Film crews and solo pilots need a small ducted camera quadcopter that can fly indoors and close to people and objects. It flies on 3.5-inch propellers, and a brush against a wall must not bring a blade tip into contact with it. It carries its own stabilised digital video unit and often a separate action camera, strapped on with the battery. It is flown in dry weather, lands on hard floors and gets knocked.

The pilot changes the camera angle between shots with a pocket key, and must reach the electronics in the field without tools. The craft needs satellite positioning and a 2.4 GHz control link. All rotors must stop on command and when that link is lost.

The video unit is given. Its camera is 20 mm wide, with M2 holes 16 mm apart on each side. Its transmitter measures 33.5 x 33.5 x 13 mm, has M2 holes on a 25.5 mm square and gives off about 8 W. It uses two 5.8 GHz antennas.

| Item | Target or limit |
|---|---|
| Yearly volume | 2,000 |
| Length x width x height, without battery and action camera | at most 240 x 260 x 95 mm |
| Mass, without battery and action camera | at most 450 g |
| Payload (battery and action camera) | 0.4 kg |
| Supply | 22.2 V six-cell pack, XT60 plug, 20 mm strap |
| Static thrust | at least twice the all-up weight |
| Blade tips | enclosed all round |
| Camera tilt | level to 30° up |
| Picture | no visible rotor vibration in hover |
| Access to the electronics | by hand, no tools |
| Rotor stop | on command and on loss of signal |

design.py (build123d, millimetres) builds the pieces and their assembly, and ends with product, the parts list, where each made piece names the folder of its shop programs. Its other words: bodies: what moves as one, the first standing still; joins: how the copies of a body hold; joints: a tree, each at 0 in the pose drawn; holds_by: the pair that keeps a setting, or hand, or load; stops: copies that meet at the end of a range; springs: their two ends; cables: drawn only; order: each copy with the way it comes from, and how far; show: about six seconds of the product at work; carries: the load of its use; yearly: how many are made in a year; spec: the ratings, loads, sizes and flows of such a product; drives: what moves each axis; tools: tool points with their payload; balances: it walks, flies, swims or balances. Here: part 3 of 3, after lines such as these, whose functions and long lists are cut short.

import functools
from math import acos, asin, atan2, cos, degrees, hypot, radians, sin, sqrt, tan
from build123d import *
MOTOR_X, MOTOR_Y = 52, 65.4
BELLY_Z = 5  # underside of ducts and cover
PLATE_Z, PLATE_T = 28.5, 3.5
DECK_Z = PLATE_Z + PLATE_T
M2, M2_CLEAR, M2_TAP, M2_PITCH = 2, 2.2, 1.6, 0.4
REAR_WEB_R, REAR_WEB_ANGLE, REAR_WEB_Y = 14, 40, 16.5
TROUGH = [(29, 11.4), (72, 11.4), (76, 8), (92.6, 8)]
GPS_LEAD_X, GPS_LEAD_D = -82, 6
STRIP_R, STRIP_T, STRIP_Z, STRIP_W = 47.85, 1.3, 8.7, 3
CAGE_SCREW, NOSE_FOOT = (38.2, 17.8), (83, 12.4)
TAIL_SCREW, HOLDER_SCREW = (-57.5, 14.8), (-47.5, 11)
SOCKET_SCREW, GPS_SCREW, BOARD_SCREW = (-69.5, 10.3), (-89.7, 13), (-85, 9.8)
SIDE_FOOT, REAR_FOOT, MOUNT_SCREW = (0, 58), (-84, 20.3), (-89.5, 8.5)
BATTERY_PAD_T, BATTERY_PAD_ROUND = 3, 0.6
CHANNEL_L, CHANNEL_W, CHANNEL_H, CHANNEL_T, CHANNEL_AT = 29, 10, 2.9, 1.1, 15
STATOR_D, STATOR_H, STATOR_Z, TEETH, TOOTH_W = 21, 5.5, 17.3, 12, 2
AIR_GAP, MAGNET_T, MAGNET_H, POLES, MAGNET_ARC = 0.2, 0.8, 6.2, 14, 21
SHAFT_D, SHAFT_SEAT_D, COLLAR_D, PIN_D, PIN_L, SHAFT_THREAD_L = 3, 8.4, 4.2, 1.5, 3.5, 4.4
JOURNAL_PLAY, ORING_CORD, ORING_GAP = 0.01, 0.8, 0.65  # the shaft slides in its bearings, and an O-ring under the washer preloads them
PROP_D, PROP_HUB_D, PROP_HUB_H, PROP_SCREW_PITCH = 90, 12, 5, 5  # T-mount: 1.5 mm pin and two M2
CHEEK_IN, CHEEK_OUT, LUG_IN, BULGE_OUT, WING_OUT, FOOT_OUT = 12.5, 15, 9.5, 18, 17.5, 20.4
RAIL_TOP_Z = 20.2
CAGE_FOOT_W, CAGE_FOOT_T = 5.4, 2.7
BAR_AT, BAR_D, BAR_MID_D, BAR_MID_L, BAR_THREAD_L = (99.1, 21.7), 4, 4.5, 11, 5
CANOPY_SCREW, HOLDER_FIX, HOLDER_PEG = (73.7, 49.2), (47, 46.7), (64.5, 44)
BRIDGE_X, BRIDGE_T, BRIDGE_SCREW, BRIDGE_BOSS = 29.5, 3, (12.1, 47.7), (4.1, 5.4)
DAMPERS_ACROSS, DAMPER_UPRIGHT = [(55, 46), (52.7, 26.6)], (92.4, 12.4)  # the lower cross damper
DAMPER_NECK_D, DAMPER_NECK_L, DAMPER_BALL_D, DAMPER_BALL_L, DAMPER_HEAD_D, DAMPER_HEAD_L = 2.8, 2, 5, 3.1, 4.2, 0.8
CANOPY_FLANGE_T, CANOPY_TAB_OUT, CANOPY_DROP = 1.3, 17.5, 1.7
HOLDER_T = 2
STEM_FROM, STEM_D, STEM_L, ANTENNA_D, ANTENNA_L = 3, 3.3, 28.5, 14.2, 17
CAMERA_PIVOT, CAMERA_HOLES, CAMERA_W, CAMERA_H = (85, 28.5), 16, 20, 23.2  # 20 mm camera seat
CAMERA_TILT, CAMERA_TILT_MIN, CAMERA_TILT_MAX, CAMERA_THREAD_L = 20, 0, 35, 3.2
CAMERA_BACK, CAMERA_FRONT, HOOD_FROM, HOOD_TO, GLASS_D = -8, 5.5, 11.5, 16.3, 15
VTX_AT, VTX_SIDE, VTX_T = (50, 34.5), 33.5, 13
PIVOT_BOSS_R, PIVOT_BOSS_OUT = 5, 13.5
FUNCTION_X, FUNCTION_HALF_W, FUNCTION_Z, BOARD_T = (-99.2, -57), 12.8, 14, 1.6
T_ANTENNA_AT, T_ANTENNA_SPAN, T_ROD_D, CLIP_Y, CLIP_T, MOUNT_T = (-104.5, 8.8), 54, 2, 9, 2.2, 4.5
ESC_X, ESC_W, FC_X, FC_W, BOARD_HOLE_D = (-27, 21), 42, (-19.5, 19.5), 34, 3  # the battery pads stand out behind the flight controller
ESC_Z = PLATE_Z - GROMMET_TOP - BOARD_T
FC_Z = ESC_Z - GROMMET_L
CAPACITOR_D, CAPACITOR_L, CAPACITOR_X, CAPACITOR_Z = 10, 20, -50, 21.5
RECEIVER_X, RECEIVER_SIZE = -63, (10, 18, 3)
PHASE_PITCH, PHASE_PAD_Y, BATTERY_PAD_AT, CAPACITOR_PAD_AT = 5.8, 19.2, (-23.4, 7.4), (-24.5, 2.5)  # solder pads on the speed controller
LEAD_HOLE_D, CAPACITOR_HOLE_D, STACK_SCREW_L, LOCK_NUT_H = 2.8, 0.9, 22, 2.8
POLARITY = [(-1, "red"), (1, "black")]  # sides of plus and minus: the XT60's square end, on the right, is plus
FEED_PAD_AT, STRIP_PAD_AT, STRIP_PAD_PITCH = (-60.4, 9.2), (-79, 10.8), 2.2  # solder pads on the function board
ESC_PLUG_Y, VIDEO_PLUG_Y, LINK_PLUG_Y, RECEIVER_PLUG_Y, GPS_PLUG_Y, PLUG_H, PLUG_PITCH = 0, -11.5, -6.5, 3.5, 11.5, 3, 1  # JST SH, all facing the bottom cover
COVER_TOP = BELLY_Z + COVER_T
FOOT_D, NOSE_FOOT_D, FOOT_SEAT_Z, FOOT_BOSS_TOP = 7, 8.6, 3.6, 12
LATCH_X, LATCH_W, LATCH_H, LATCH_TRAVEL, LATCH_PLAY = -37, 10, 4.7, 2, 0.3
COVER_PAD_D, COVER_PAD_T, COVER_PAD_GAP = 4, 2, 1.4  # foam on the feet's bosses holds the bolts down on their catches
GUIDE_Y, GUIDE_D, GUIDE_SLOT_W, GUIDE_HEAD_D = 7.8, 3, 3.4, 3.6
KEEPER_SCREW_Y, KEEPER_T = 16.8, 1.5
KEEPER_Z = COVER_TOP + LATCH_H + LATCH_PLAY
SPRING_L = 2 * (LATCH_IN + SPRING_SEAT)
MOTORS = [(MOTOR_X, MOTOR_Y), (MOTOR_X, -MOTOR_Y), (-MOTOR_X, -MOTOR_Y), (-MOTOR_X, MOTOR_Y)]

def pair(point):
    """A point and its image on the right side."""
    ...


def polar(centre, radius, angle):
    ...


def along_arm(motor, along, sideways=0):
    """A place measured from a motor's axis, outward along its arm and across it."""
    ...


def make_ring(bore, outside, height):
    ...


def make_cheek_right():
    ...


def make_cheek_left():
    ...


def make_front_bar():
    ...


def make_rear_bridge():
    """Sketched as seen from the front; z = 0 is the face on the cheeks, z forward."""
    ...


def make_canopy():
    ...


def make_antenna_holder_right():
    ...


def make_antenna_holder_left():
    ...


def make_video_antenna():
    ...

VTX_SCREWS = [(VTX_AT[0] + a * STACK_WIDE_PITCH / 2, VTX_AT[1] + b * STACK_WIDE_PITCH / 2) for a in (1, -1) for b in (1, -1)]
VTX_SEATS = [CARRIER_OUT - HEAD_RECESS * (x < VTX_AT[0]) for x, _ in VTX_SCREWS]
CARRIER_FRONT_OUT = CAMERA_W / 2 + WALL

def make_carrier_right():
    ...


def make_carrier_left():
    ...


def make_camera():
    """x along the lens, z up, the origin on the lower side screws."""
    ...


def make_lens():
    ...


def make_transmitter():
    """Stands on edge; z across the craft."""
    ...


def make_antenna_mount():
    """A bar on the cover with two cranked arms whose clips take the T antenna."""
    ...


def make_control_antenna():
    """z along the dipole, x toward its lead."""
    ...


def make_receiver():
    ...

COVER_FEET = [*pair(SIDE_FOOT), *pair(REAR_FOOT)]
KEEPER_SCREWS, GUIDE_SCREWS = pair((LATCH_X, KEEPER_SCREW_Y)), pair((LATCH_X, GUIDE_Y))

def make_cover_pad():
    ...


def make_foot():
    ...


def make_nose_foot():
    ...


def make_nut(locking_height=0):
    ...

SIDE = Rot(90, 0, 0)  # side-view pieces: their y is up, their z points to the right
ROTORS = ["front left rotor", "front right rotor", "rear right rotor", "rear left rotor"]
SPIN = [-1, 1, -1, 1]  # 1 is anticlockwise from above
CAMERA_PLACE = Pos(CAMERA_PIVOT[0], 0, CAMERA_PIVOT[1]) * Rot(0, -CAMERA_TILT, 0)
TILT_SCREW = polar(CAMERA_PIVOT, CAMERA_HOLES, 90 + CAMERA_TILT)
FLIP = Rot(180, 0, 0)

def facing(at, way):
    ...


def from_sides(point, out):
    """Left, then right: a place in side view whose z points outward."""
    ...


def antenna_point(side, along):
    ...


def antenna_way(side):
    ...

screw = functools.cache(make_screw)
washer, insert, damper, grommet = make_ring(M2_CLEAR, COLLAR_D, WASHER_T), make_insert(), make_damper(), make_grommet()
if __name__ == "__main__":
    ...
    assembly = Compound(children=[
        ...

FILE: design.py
        *[Pos(*p, COVER_TOP) * make_ring(M2_CLEAR, GUIDE_D, KEEPER_Z - COVER_TOP) for p in GUIDE_SCREWS],  # Guide sleeve
        *[Pos(*p, BELLY_Z) * FLIP * screw(10, "small sunk") for p in GUIDE_SCREWS],  # Guide screw
        *[Pos(*p, KEEPER_Z + KEEPER_T) * make_nut() for p in [*KEEPER_SCREWS, *GUIDE_SCREWS]],  # Keeper nut
        *[Pos(*p, FOOT_BOSS_TOP) * make_cover_pad() for p in COVER_FEET],  # Cover pad
        Pos(RECEIVER_X, 0, COVER_TOP) * make_receiver(),  # Control receiver-1
        Location() * make_antenna_mount(),  # Antenna mount-1
        Pos(T_ANTENNA_AT[0], 0, T_ANTENNA_AT[1]) * SIDE * make_control_antenna(),  # Control antenna-1
        *[Pos(*p, BELLY_Z) * FLIP * screw(6) for p in pair(MOUNT_SCREW)],  # Mount screw
        *[Pos(*p) * make_foot() for p in COVER_FEET],  # Foot
        *[Pos(*p, FOOT_SEAT_Z - 1) * FLIP * screw(8) for p in COVER_FEET],  # Foot screw
        *[Pos(*p) * make_nose_foot() for p in pair(NOSE_FOOT)],  # Nose foot
        *[Pos(*p, FOOT_SEAT_Z) * FLIP * screw(16, "socket") for p in pair(NOSE_FOOT)],  # Nose screw
        SIDE * make_cheek_left(),  # Left cheek-1
        SIDE * make_cheek_right(),  # Right cheek-1
        *[Pos(*p, DECK_Z + CAGE_FOOT_T) * screw(10, "socket") for p in pair(CAGE_SCREW)],  # Cage screw
        Pos(BAR_AT[0], 0, BAR_AT[1]) * SIDE * make_front_bar(),  # Front bar-1
        *[place * screw(6) for place in from_sides(BAR_AT, CHEEK_OUT)],  # Bar screw
        Plane.YZ.offset(BRIDGE_X).location * make_rear_bridge(),  # Rear bridge-1
        *[facing((BRIDGE_X - BRIDGE_T, side * BRIDGE_SCREW[0], BRIDGE_SCREW[1]), (-1, 0, 0)) * screw(5) for side in (1, -1)],  # Bridge screw
        Location() * make_canopy(),  # Canopy-1
        *[place * screw(5) for place in from_sides(CANOPY_SCREW, CANOPY_TAB_OUT)],  # Canopy screw
        SIDE * make_antenna_holder_left(),  # Left antenna holder-1
        SIDE * make_antenna_holder_right(),  # Right antenna holder-1
        *[place * screw(4) for place in from_sides(HOLDER_FIX, CHEEK_OUT + HOLDER_T)],  # Holder screw
        *[facing(antenna_point(side, 0), antenna_way(side)) * make_video_antenna() for side in (1, -1)],  # Video antenna
        SIDE * make_carrier_left(),  # Left carrier-1
        SIDE * make_carrier_right(),  # Right carrier-1
        *[place * damper for p in DAMPERS_ACROSS for place in from_sides(p, CHEEK_IN - DAMPER_BALL_L / 2)],  # Damper
        *[Pos(*p, RAIL_TOP_Z + DAMPER_BALL_L / 2) * damper for p in pair(DAMPER_UPRIGHT)],  # Damper
        Pos(VTX_AT[0], 0, VTX_AT[1]) * SIDE * make_transmitter(),  # Video transmitter-1
        *[place * screw(5) for p, seat in zip(VTX_SCREWS, VTX_SEATS) for place in from_sides(p, seat)],  # Transmitter screw
        CAMERA_PLACE * make_camera(),  # Camera-1
        CAMERA_PLACE * facing((HOOD_TO - 2, 0, CAMERA_HOLES / 2), (1, 0, 0)) * make_lens(),  # Lens-1
        *[place * screw(6) for place in from_sides(CAMERA_PIVOT, PIVOT_BOSS_OUT)],  # Pivot screw
        *[place * screw(4) for place in from_sides(TILT_SCREW, CARRIER_FRONT_OUT)],  # Tilt screw
    ])


# ---------------------------------------------------------------- product
def made(folder, material, finish, **more):
    return {"folder": folder, "material": material, "finish": finish, **more}


def bought(name, material, finish, grams=None, **more):
    return {"bought": name, "material": material, "finish": finish, **({"grams": grams} if grams else {}), **more}


def thread(male, start, end, pitch=M2_PITCH):
    return {"male": male, "d": M2, "pitch": pitch, "from": list(start), "to": list(end)}


def machine_screw(length, head="button head socket", lock=" with thread lock", start=0):
    return bought(f"{head} screw M2x{length}{lock}", "stainless steel 304", "stainless steel", threads=[thread(True, (0, 0, start), (0, 0, -length))])


def forming_screw(length, head="pan head", finish="stainless steel", start=0):
    return bought(f"thread-forming screw for plastics 2x{length}, {head}", "stainless steel 304", finish, threads=[thread(True, (0, 0, start), (0, 0, -length), -0.6)])


def copies(name, *numbers):
    return [f"{name}-{n}" for n in numbers]


def run(name, count, start=0):
    return copies(name, *range(start + 1, start + count + 1))


BLACK, ANODISED, CARBON = "#26272a plastic", "#232427 anodised", "#2c2d30 plastic"
STATOR, SOCKET, CAMERA = "wound brushless stator 2105.5, 12 teeth, 2450 rpm/V, 6S, 28 A", "XT60 male panel plug 60 A, with two M2 nuts in its flange", "O4 Pro camera 4K with lens"

PIECES = {
    "Duct body": made("duct_body", "PA6", BLACK),
    "Top plate": made("top_plate", "aluminium 7075-T6", "#2c2d30 anodised"),
    "Latch keeper": made("latch_keeper", "phenolic laminate", CARBON),
    "Triangle": made("triangle", "acrylic", "#f58a3c plastic"),
    "Strap rail": made("strap_rail", "aluminium 6061-T6", ANODISED),
    "Battery pad": made("battery_pad", "rubber EPDM", "#2e2f31 rubber"),  # self-adhesive sheet
    "Lead cover": made("lead_cover", "PC", "clear"),
    "Motor base": made("motor_base", "aluminium 6061-T6", ANODISED),
    "Bell cap": made("bell_cap", "aluminium 6061-T6", ANODISED),
    "Yoke": made("yoke", "free-cutting steel 11SMnPb30", "blackened steel"),
    "Motor shaft": made("motor_shaft", "alloy steel 42CrMo4", "blackened steel"),
    "Speed controller": made("speed_controller", "FR4", "black plastic"),
    "Flight controller": made("flight_controller", "FR4", "black plastic"),
    "Function board": made("function_board", "FR4", "black plastic"),
    "Capacitor holder": made("capacitor_holder", "PA12", BLACK),
    "Antenna mount": made("antenna_mount", "PA12", BLACK),
    "Tail cap": made("tail_cap", "PA6", BLACK),
    "Satellite cover": made("satellite_cover", "PA6", "#303134 plastic"),
    "Bottom cover": made("bottom_cover", "PA6", BLACK),
    "Latch": made("latch", "aluminium 6063-T6", "aluminium"),
    "Foot": made("foot", "TPU", "black rubber"),
    "Nose foot": made("nose_foot", "TPU", "black rubber"),
    "Left cheek": made("cheek_left", "aluminium 6061-T6", ANODISED),
    "Right cheek": made("cheek_right", "aluminium 6061-T6", ANODISED),
    "Front bar": made("front_bar", "aluminium 6061-T6", ANODISED),
    "Rear bridge": made("rear_bridge", "PA6-GF30", BLACK),
    "Canopy": made("canopy", "PA6", BLACK),
    "Left antenna holder": made("antenna_holder_left", "TPU", BLACK),
    "Right antenna holder": made("antenna_holder_right", "TPU", BLACK),
    "Left carrier": made("carrier_left", "PA6-GF30", BLACK),
    "Right carrier": made("carrier_right", "PA6-GF30", BLACK),
    "Stator core": bought(STATOR, "electrical steel M270-35A", "#5d8a62 paint", 5.8),
    "Winding": bought(STATOR, "copper", "copper", 3.6),
    "Magnet": bought(f"neodymium arc magnet N52H {MAGNET_H} x 4 x {MAGNET_T}", "steel", "nickel", 0.15),
    "Bearing outer ring": {"bought": "BEARING 683"},
    "Bearing inner ring": {"bought": "BEARING 683"},
    "Preload ring": {"bought": f"ORING {SHAFT_D}x{ORING_CORD}", "material": "rubber NBR"},
    "Shaft washer": bought("brass washer 2.2 x 4.2 x 0.3", "brass C260", "brass"),
    "Clockwise propeller": bought(f"propeller {PROP_D} mm, 3 blades, T-mount, clockwise", "PC", "#aeb0b4 translucent plastic", 1.9),
    "Anticlockwise propeller": bought(f"propeller {PROP_D} mm, 3 blades, T-mount, anticlockwise", "PC", "#aeb0b4 translucent plastic", 1.9),
    "Light strip": bought("flexible COB LED strip 3 mm, 5 V 2 W, green, self-adhesive", "silicone", "#8fbf5a plastic", 3.5),
    "Battery socket": bought(SOCKET, "PA6", "black plastic", 1.6, threads=[thread(False, (*p, 0), (*p, -3.5)) for p in pair((0, SOCKET_SCREW[1]))]),
    "Socket pin": bought(SOCKET, "brass C360", "gold", 1.2),
    "Capacitor": bought("low-ESR electrolytic capacitor 560 uF 35 V, 10 x 20", "aluminium", "black plastic", 3),
    "Grommet": bought("stack grommet M2", "silicone", "#3b6fc4 rubber"),
    "Damper": bought("hollow damping ball 5 mm with two pull tails", "silicone", "black rubber"),
    "Satellite receiver": bought("M10 satellite receiver with patch antenna 5 V 0.2 W", "ceramic", "#c9b79c plastic", 4.5),
    "Control receiver": bought("ELRS 2.4 GHz receiver 5 V 0.5 W in shrink sleeve", "FR4", "black plastic", 1.2),
    "Control antenna": bought("2.4 GHz T dipole antenna", "PVC", "black plastic", 1),
    "Light pipe": bought("light pipe 2.6 mm", "PC", "white plastic"),
    "Main fuse": bought("surface-mount fuse 60 A, 32 V DC, 12 x 6 x 4", "ceramic", "white plastic", 0.8),
    "Warning label": bought("self-adhesive label 17 x 17, black on yellow: PULL PLUG BEFORE REACHING IN, NEVER CATCH", "PVC", "#f2c230 plastic"),
    "Video transmitter": bought("O4 Pro video transmitter 7.4-26.4 V 8 W", "aluminium", "#3a3b3e paint", 15.6, threads=[thread(False, (x - VTX_AT[0], z - VTX_AT[1], VTX_T / 2), (x - VTX_AT[0], z - VTX_AT[1], -VTX_T / 2)) for x, z in VTX_SCREWS]),
    "Camera": bought(CAMERA, "aluminium", "#2f3033 paint", 15.6, threads=[thread(False, (0, side * CAMERA_W / 2, z), (0, side * (CAMERA_W / 2 - CAMERA_THREAD_L), z)) for side in (1, -1) for z in (0, CAMERA_HOLES)]),
    "Lens": bought(CAMERA, "glass", "#0b0c10 plastic", 0.8),
    "Video antenna": bought("5.8 GHz video antenna with coaxial lead", "ABS", "#333437 plastic", 2.1),
    "Latch spring": made("latch_spring", "stainless steel 304", "stainless steel"),
    "Insert": {"bought": "INSERT M2x4"},
    "Rivet nut": bought("knurled press-in rivet nut M2", "brass C360", "brass", threads=[thread(False, (0, 0, 3), (0, 0, -0.8))]),
    "Stack nut": bought("nylon-insert lock nut M2, 2.8 high", "steel", "zinc steel", threads=[thread(False, (0, 0, 0), (0, 0, LOCK_NUT_H))]),
    "Guide screw": machine_screw(10, "cross-recessed countersunk", start=-0.8),
    "Guide sleeve": bought(f"spacer tube M2, {GUIDE_D} x {KEEPER_Z - COVER_TOP:g}", "brass C360", "brass"),
    "Cover pad": bought(f"self-adhesive foam dot {COVER_PAD_D} x {COVER_PAD_T}", "foam", "black rubber"),
    "Keeper nut": {"bought": "ISO4032 M2"},
    "Stack screw": machine_screw(STACK_SCREW_L, "socket head", ""),
    "Nose screw": {"bought": "ISO4762 M2x16 with thread lock", "finish": "stainless steel"},
    "Cage screw": {"bought": "ISO4762 M2x10 with thread lock", "finish": "stainless steel"},
    "Propeller screw": machine_screw(7, "socket head", " with nylon patch"),  # fitted dry, as the propellers are polycarbonate
    "Deck screw": {"bought": "ISO10642 M2x8 with thread lock", "finish": "stainless steel"},
    **{name: machine_screw(4) for name in ("Shaft screw", "Holder screw", "Tilt screw")},
    **{name: machine_screw(5) for name in ("Socket screw", "Canopy screw", "Bridge screw", "Transmitter screw")},
    **{name: machine_screw(6) for name in ("Bar screw", "Pivot screw")},
    **{name: machine_screw(7) for name in ("Motor screw", "Rail rear screw")},
    **{name: machine_screw(10) for name in ("Rail front screw", "Keeper screw")},
    "Mount screw": forming_screw(6),
    "Board screw": forming_screw(8),
    "Foot screw": forming_screw(8),
    "Tail screw": forming_screw(7, "countersunk", "blackened steel", -0.8),
}


def put(names, way=None, travel=25, **more):
    names = [names] if isinstance(names, str) else names
    return {"put": names, **({"from": list(way), "travel": travel} if way else {}), **more}


def from_both_sides(left, right, travel=15):
    return [put(left, LEFT, travel), put(right, RIGHT, travel)]


def each_side(name, count=2):
    return from_both_sides(copies(name, *range(1, count + 1, 2)), copies(name, *range(2, count + 1, 2)))


ABOVE, BELOW, LEFT, RIGHT, AHEAD, BEHIND = (0, 0, 1), (0, 0, -1), (0, 1, 0), (0, -1, 0), (1, 0, 0), (-1, 0, 0)
PROPELLERS = ["Clockwise propeller-1", "Anticlockwise propeller-1", "Clockwise propeller-2", "Anticlockwise propeller-2"]


def bearing(n):
    return [f"Bearing outer ring-{n}", f"Bearing inner ring-{n}"]


def motor_steps(k):
    n = k + 1
    return [
        {"group": f"bell {n}", "steps": [put(f"Bell cap-{n}"), put(f"Motor shaft-{n}", ABOVE), put(f"Yoke-{n}", ABOVE), put(run("Magnet", POLES, k * POLES), ABOVE)]},  # then balanced to G6.3 with putty inside the rim
        {"group": f"motor {n}", "steps": [
            put(f"Motor base-{n}"), put(bearing(2 * n - 1), BELOW), put(bearing(2 * n), ABOVE), put([f"Stator core-{n}", f"Winding-{n}"], BELOW),
            put(f"@bell {n}", BELOW), put(f"Preload ring-{n}", ABOVE), put(f"Shaft washer-{n}", ABOVE), put(f"Shaft screw-{n}", ABOVE)]},
    ]


ORDER = [
    *(step for k in range(4) for step in motor_steps(k)),
    {"group": "speed controller", "steps": [put("Speed controller-1"), put(run("Grommet", 4), ABOVE)]},
    {"group": "flight controller", "steps": [put("Flight controller-1"), put(run("Grommet", 4, 4), ABOVE)]},
    {"group": "capacitor", "steps": [put("Capacitor holder-1"), put(copies("Insert", 7, 8), ABOVE), put("Capacitor-1", AHEAD)]},
    {"group": "deck", "steps": [
        put("Top plate-1"), put(run("Rivet nut", 2), BELOW), *(put(f"@motor {n}", BELOW) for n in range(1, 5)), put(run("Motor screw", 16), ABOVE), put(run("Stack screw", 4), ABOVE),
        put("@speed controller", BELOW),  # the motor leads are soldered to its open underside
        put(run("Lead cover", 4), BELOW), put("@flight controller", BELOW), put(run("Stack nut", 4), BELOW),
        put("@capacitor", BELOW), put(copies("Deck screw", 3, 4), ABOVE), put(run("Battery pad", 2), ABOVE)]},
    {"group": "function board", "steps": [put("Function board-1"), put("Main fuse-1", ABOVE), put(["Battery socket-1", *run("Socket pin", 2)], ABOVE)]},  # socket and both battery leads are soldered on the bench
    {"group": "satellite", "steps": [put("Satellite cover-1"), put("Satellite receiver-1", BELOW), put("Warning label-1", ABOVE)]},
    {"group": "tail cap", "steps": [put("Tail cap-1"), put("Light pipe-1", BEHIND)]},
    {"group": "camera module", "steps": [
        put("Left carrier-1"), put(copies("Damper", 1, 3), LEFT), put("Video transmitter-1", RIGHT), put(copies("Transmitter screw", 1, 3, 5, 7), LEFT),
        put(["Camera-1", "Lens-1"], RIGHT), put(["Pivot screw-1", "Tilt screw-1"], LEFT),
        {"group": "right carrier", "steps": [put("Right carrier-1"), put(copies("Damper", 2, 4), RIGHT)]}, put("@right carrier", RIGHT),
        put([*copies("Transmitter screw", 2, 4, 6, 8), "Pivot screw-2", "Tilt screw-2"], RIGHT),
        {"group": "left cheek", "steps": [put("Left cheek-1"), put("Damper-5", path=[[0, 0, 3], [0, -10, 0]])]},
        {"group": "right cheek", "steps": [put("Right cheek-1"), put("Damper-6", path=[[0, 0, 3], [0, 10, 0]])]},
        *from_both_sides("@left cheek", "@right cheek"),
        put("Front bar-1", AHEAD), *each_side("Bar screw"), put("Rear bridge-1", BEHIND), put(run("Bridge screw", 2), BEHIND),
        put("Canopy-1", ABOVE), *each_side("Canopy screw"), *from_both_sides("Left antenna holder-1", "Right antenna holder-1"), *each_side("Holder screw"),
        put("Video antenna-1", antenna_way(1)), put("Video antenna-2", antenna_way(-1))]},
    {"group": "latches", "steps": [put("Latch-1"), put("Latch spring-1", RIGHT), put("Latch-2", RIGHT)]},
    {"group": "cover", "steps": [
        put("Bottom cover-1"), put("@latches", ABOVE), put(run("Guide screw", 2), BELOW), put(run("Guide sleeve", 2), ABOVE),
        put("Latch keeper-1", ABOVE), put(run("Keeper screw", 2), BELOW), put(run("Keeper nut", 4), ABOVE), put(run("Cover pad", 4), ABOVE),
        put("Control receiver-1", ABOVE), put("Antenna mount-1", ABOVE), put(run("Mount screw", 2), BELOW), put("Control antenna-1", BEHIND),
        put(run("Foot", 4), BELOW), put(run("Foot screw", 4), BELOW)]},
    put("Duct body-1"), put(run("Insert", 6), ABOVE), put(run("Triangle", 2), ABOVE), put(run("Light strip", 2), BELOW),
    put("@deck", ABOVE, 40), put(copies("Deck screw", 1, 2), ABOVE), put(run("Strap rail", 2), ABOVE), put([*run("Rail front screw", 2), *run("Rail rear screw", 2)], ABOVE),
    put("@function board", BELOW), put(run("Socket screw", 2), ABOVE),  # the battery leads are soldered from below, behind the flight controller
    put("@tail cap", BEHIND), put(run("Board screw", 2), BELOW), put("@satellite", ABOVE), put(run("Tail screw", 2), ABOVE),
    put("@camera module", ABOVE, 50), put(run("Cage screw", 2), ABOVE), put(run("Nose foot", 2), BELOW), put(run("Nose screw", 2), BELOW),
    put("@cover", turn={"at": [TROUGH[0][0], 0, COVER_TOP], "axis": [0, 1, 0], "angle": -12}, path=[[-4, 0, -1], [0, 0, -30]]),  # the latches ride back over their catches as it swings shut
    put(PROPELLERS, BELOW), put(run("Propeller screw", 8), BELOW),
]

JOINS = [
    *([insert, "Duct body-1", "press"] for insert in run("Insert", 6)),  # knurled and set hot
    *([insert, "Capacitor holder-1", "press"] for insert in copies("Insert", 7, 8)),  # knurled and set hot
    *([name, "Duct body-1", "glue"] for name in (*run("Triangle", 2), *run("Light strip", 2))),
    *([name, "Top plate-1", "glue"] for name in (*run("Battery pad", 2), *run("Lead cover", 4))),
    *([nut, "Top plate-1", "press"] for nut in run("Rivet nut", 2)),
    *([f"Stator core-{n}", f"Motor base-{n}", "glue"] for n in range(1, 5)),
    *([f"Bearing outer ring-{n + 1}", f"Motor base-{n // 2 + 1}", "press"] for n in range(8)),
    *([f"{name}-{n}", f"Bell cap-{n}", "press"] for name in ("Yoke", "Motor shaft") for n in range(1, 5)),  # with retaining compound as well
    *([f"Magnet-{n + 1}", f"Yoke-{n // POLES + 1}", "glue"] for n in range(4 * POLES)),
    *([pin, "Function board-1", "solder"] for pin in run("Socket pin", 2)),
    ["Main fuse-1", "Function board-1", "solder"],
    ["Capacitor-1", "Capacitor holder-1", "glue"],
    ["Light pipe-1", "Tail cap-1", "glue"],
    ["Lens-1", "Camera-1", "glue"],
    ["Satellite receiver-1", "Satellite cover-1", "glue"],
    ["Warning label-1", "Satellite cover-1", "glue"],
    *([name, "Bottom cover-1", "glue"] for name in ("Control receiver-1", *run("Cover pad", 4))),
    ["Control antenna-1", "Antenna mount-1", "snap"],
    ["Video antenna-1", "Left antenna holder-1", "press"],
    ["Video antenna-2", "Right antenna holder-1", "press"],
    *([f"Damper-{n}", f"{'Left' if n % 2 else 'Right'} {piece}-1", "snap"] for n in range(1, 7) for piece in ("cheek", "carrier")),  # soft heads, pulled through their holes by their tails
]


def cable(d, colour, *stations):
    """Stations are (point, direction), on the frame unless a body is named third."""
    return {"d": d, "finish": f"{colour} rubber", "through": [[s[2] if len(s) > 2 else "frame", list(s[0]), list(s[1])] for s in stations]}


def lead(colours, *stations):
    """Wires side by side across the craft, at their plug's pitch."""
    shift = lambda k: (k - (len(colours) - 1) / 2) * PLUG_PITCH
    return [cable(0.8, colour, *(((x, y + shift(k), z), way) for (x, y, z), way in stations)) for k, colour in enumerate(colours)]


def coiled_lead(colours, plug, *stations):
    """Thin wires that leave their plug side by side and go on one above another."""
    (x, y, z), way = plug
    wire = lambda colour, k: cable(0.6, colour, ((x, y + k * PLUG_PITCH, z), way), *(((*at[:2], at[2] + 0.6 * k), on) for at, on in stations))
    return [wire(colour, k - (len(colours) - 1) / 2) for k, colour in enumerate(colours)]


def phase_lead(motor, k):
    sx, sy = motor[0] / MOTOR_X, motor[1] / MOTOR_Y
    inward, run_z = (-sx, -sy, 0), PLATE_Z - 0.9
    at = lambda along, z: (*along_arm(motor, along, -1.7 * k), z)
    pad = lambda y: (sx * PHASE_PITCH * (k + 1.5), sy * y, ESC_Z - 0.85)
    return cable(1.6, "black", (at(-8.9, STATOR_Z + STATOR_H + 1.5), (-sx, -sy, 1.8)), (at(-CHANNEL_AT, run_z), inward), (at(-CHANNEL_AT - CHANNEL_L, run_z), inward), (at(-50, run_z), inward), (pad(ESC_W / 2 + 0.3), (sx * (k - 1) * 0.2, -sy, 0)), (pad(PHASE_PAD_Y - 1), (0, -sy, 0)))


def strip_lead(side, pole, colour):
    pad = (STRIP_PAD_AT[0] + pole * STRIP_PAD_PITCH / 2, side * STRIP_PAD_AT[1], FUNCTION_Z - 0.4)
    end = (STRIP_END[0], side * STRIP_END[1], STRIP_Z + (STRIP_W + pole) / 2)
    return cable(0.8, colour, (pad, (0, side, 0)), ((-80.5, side * 22, 13 + pole / 2), (-0.35, side, -0.1)), (end, (-0.64, side * 0.77, 0)))


def on_camera(x, y, z):
    return tuple((CAMERA_PLACE * Pos(x, y, z)).position)


(FC_REAR, FC_FRONT), FC_UNDER = FC_X, FC_Z - PLUG_H / 2
VTX_TOP, VTX_BOTTOM, VTX_BACK = VTX_AT[1] + VTX_SIDE / 2, VTX_AT[1] - VTX_SIDE / 2, VTX_AT[0] - VTX_SIDE / 2
STRIP_END = polar(MOTORS[3], STRIP_R + STRIP_T / 2, 180 + REAR_WEB_ANGLE)
EIGHT_WIRES = ["red", "black", "yellow", "white", "green", "blue", "orange", "grey"]

# Supply rails
#   Battery, 6S 22.2 V (25.2 V full), 8 A in hover, 51 A at full throttle, held to 60 A: XT60 pins, soldered into the function board > 60 A fuse on the plus side > anti-spark transistors > two 14 AWG leads > speed controller, with capacitor and suppressor diode.
#   Speed controller: 10 V for the four gate drivers, 3.3 V for the four processors; battery voltage through a 2 A fuse and the eight-wire lead to the flight controller.
#   Flight controller: 5 V 1 A for both receivers, from its converter or from USB, each through a diode; 3.3 V for processor, gyro and flash; 12 V 0.7 A to the video transmitter, which feeds the camera.
#   Function board: through a 1 A fuse, 5 V for the two light strips and the buzzer, switched by the flight controller.
#   The 60 A fuse is there for a short. Each bridge has a shunt; its processor reads that and the sum of all four, and holds its motor to 28 A and the battery to 60 A, and after a burst to what the function board carries steadily. The flight controller reads the sum, measures the battery and warns at 21 V.
# Each motor (28 A peak) has a bridge of six 1.8 milliohm transistors and three 20 AWG leads; the bridge brakes it and senses its back voltage, so there is no brake or encoder.
# Gyro: SPI on the flight controller. Satellite and control receivers: a four-wire serial lead each. USB, buzzer tone and light switch: the link lead to the function board, whose ground is the USB port's alone; a TVS array guards the port.
# Stop: the radio's arming switch, or the loss of its signal, stops all four bridges; pulling the battery plug isolates everything.
CABLES = [
    *(phase_lead(motor, k) for motor in MOTORS for k in (-1, 0, 1)),
    *(cable(3.2, colour, ((FEED_PAD_AT[0], side * FEED_PAD_AT[1], FUNCTION_Z + BOARD_T + 1.6), AHEAD), ((HOLDER_SCREW[0], side * 8.8, 19), AHEAD), ((LATCH_X + 1, side * 8.2, 17.6), AHEAD), ((BATTERY_PAD_AT[0], side * BATTERY_PAD_AT[1], ESC_Z - 1.6), (1, 0, 0.3))) for side, colour in POLARITY),
    *(cable(0.8, colour, ((CAPACITOR_X + CAPACITOR_L, side * CAPACITOR_PAD_AT[1], CAPACITOR_Z), AHEAD), ((CAPACITOR_PAD_AT[0], side * CAPACITOR_PAD_AT[1], ESC_Z - 0.4), (1, 0, 0.4))) for side, colour in POLARITY),
    *lead(EIGHT_WIRES, ((ESC_X[1], ESC_PLUG_Y, ESC_Z - PLUG_H / 2), AHEAD), ((25.4, ESC_PLUG_Y, (ESC_Z + FC_Z - PLUG_H) / 2), BELOW), ((21.5, ESC_PLUG_Y, FC_UNDER), BEHIND), ((FC_FRONT, ESC_PLUG_Y, FC_UNDER), BEHIND)),
    # the video lead is plugged in from below, with a loop of slack for the dampers
    cable(1.6, "grey", ((FC_FRONT, VIDEO_PLUG_Y, FC_UNDER), AHEAD), ((24.6, -16.6, 14.4), (0, -1, 0.2)), ((24.6, -21.6, 19.8), ABOVE), ((24.6, -16.4, 25), LEFT), ((25.6, -9.8, 25), (0.4, 1, 0)), ((VTX_BACK, -3.5, 23.5), AHEAD)),  # six wires as one cable
    *lead(EIGHT_WIRES, ((FC_REAR, LINK_PLUG_Y, FC_UNDER), BEHIND), ((LATCH_X + 4, -1.5, 14.2), BEHIND), ((-45, -1, 14), (-1, 0.05, -0.1)), ((FUNCTION_X[1], 0, FUNCTION_Z - PLUG_H / 2), BEHIND)),
    # the receiver's lead, 90 long, lies in a coil behind the latches, so that the cover comes right off with it plugged in
    *coiled_lead(EIGHT_WIRES[:4], ((FC_REAR, RECEIVER_PLUG_Y, FC_UNDER), BEHIND), ((LATCH_X, 4, 14.4), BEHIND), ((-49, 8, 11.8), (-1, 0.1, -0.25)), ((-55.6, 2, 10), RIGHT), ((-55.6, -5, 9.6), RIGHT), ((-50.4, -10.4, 9.2), AHEAD), ((-45.2, -5, 8.8), LEFT), ((-45.2, 1.6, 8.4), LEFT), ((-50.4, 7, 7.8), BEHIND), ((RECEIVER_X + RECEIVER_SIZE[0] / 2, 7, COVER_TOP + 1.3), BEHIND)),
    cable(1.1, "black", ((RECEIVER_X - RECEIVER_SIZE[0] / 2, 0, COVER_TOP + 1.6), BEHIND), ((MOUNT_SCREW[0], 0, T_ANTENNA_AT[1]), BEHIND), ((T_ANTENNA_AT[0] + 8, 0, T_ANTENNA_AT[1]), BEHIND)),
    cable(1.2, "blue", ((FC_REAR, GPS_PLUG_Y, FC_UNDER), BEHIND), ((LATCH_X, 11, 14.8), (-1, 0, 0.1)), ((-52, 12.2, 17), (-1, 0.05, 0.3)), ((-69, 12, 21), (-1, 0, 0.1)), ((-78.5, 5.5, 22.6), (-0.5, -0.85, 0.25)), ((GPS_LEAD_X - 0.3, 0, 27.5), (-0.4, -0.4, 0.8)), ((-85, -1.2, 31.2), (-0.7, -0.1, 0.7))),  # four wires as one cable
    *(strip_lead(side, *pole) for side in (1, -1) for pole in ((1, "red"), (-1, "black"))),
    cable(1.5, "black", (on_camera(CAMERA_BACK, 0, 1), (-cos(radians(CAMERA_TILT)), 0, -sin(radians(CAMERA_TILT))), "camera"), ((71, 0, 17), (-0.1, 0, -1)), ((65, 0, 11), BEHIND), ((59.5, 0, VTX_BOTTOM), ABOVE)),
    *(cable(1.1, "black", (antenna_point(side, STEM_FROM), [-v for v in antenna_way(side)]), ((63.4, side * 13.5, 52.6), (0.15, -side, 0)), ((62, side * 6.5, 52.4), (-0.5, -side, -0.1)), ((59, side * 3.5, VTX_TOP + 0.5), (-1, -side * 0.6, -0.1))) for side in (1, -1)),
]

LATCHES = [("left latch", "Latch-1", -1), ("right latch", "Latch-2", 1)]
NO_LOAD_RPM = 54400

product = {
    "name": "3.5-inch ducted camera quadcopter",
    "yearly": 2000,
    "pieces": PIECES,
    "bodies": {
        "frame": ["Duct body-1"],  # with the carriers and the transmitter, which float a little on their dampers
        **{name: [*(f"{piece}-{k + 1}" for piece in ("Bell cap", "Yoke", "Motor shaft", "Preload ring", "Shaft washer", "Shaft screw")), *run("Magnet", POLES, k * POLES), *run("Bearing inner ring", 2, 2 * k), PROPELLERS[k], *run("Propeller screw", 2, 2 * k)] for k, name in enumerate(ROTORS)},
        "camera": ["Camera-1", "Lens-1", *run("Pivot screw", 2), *run("Tilt screw", 2)],
        **{name: [copy] for name, copy, _ in LATCHES},
    },
    "joins": JOINS,
    "joints": [
        *({"name": name, "type": "hinge", "on": "frame", "moves": name, "at": [*MOTORS[k], STATOR_Z + STATOR_H / 2], "axis": [0, 0, 1]} for k, name in enumerate(ROTORS)),
        {"name": "camera tilt", "type": "hinge", "on": "frame", "moves": "camera", "at": [CAMERA_PIVOT[0], 0, CAMERA_PIVOT[1]], "axis": [0, -1, 0], "range": [CAMERA_TILT_MIN - CAMERA_TILT, CAMERA_TILT_MAX - CAMERA_TILT], "holds_by": ["Tilt screw-1", "Left carrier-1"]},
        *({"name": name, "type": "slide", "on": "frame", "moves": name, "at": [LATCH_X, 0, COVER_TOP + LATCH_H / 2], "axis": [0, way, 0], "range": [0, LATCH_TRAVEL]} for name, _, way in LATCHES),
    ],
    "stops": [
        *({"joint": "camera tilt", "at": end - CAMERA_TILT, "between": ["Tilt screw-1", "Left carrier-1"]} for end in (CAMERA_TILT_MIN, CAMERA_TILT_MAX)),
        *({"joint": name, "at": end, "between": [copy, "Bottom cover-1"]} for name, copy, _ in LATCHES for end in (0, LATCH_TRAVEL)),
    ],
    "springs": [{"copy": "Latch spring-1", "from": ["right latch", [LATCH_X, -SPRING_L / 2, COVER_TOP + LATCH_H / 2]], "to": ["left latch", [LATCH_X, SPRING_L / 2, COVER_TOP + LATCH_H / 2]]}],
    "drives": [{"joint": name, "by": [f"Stator core-{k + 1}", f"Magnet-{k * POLES + 1}"], "rated": 0.05, "peak": 0.11, "speed": NO_LOAD_RPM * 6, "brake": False} for k, name in enumerate(ROTORS)],
    "tools": [{"on": "Top plate-1", "at": [-19, 0, DECK_Z + BATTERY_PAD_T], "payload_kg": 0.4}],  # battery and action camera
    "balances": True,  # it flies
    "cables": CABLES,
    "order": ORDER,
    "show": [
        {"move": {name: 360 * spin for name, spin in zip(ROTORS, SPIN)}, "seconds": 1.5},
        {"move": {**{name: 1440 * spin for name, spin in zip(ROTORS, SPIN)}, "camera tilt": CAMERA_TILT_MAX - CAMERA_TILT}, "seconds": 1.5, "steady": True},
        {"move": {**{name: 2880 * spin for name, spin in zip(ROTORS, SPIN)}, "camera tilt": CAMERA_TILT_MIN - CAMERA_TILT}, "seconds": 2, "steady": True},
        {"move": {**{name: 3240 * spin for name, spin in zip(ROTORS, SPIN)}, "camera tilt": 0}, "seconds": 1},
    ],
    "carries": [{"on": run("Battery pad", 2), "newtons": 4}],
    "spec": {"size": [210, 234, 84], "grams": 388, "volts": 22.2},
}
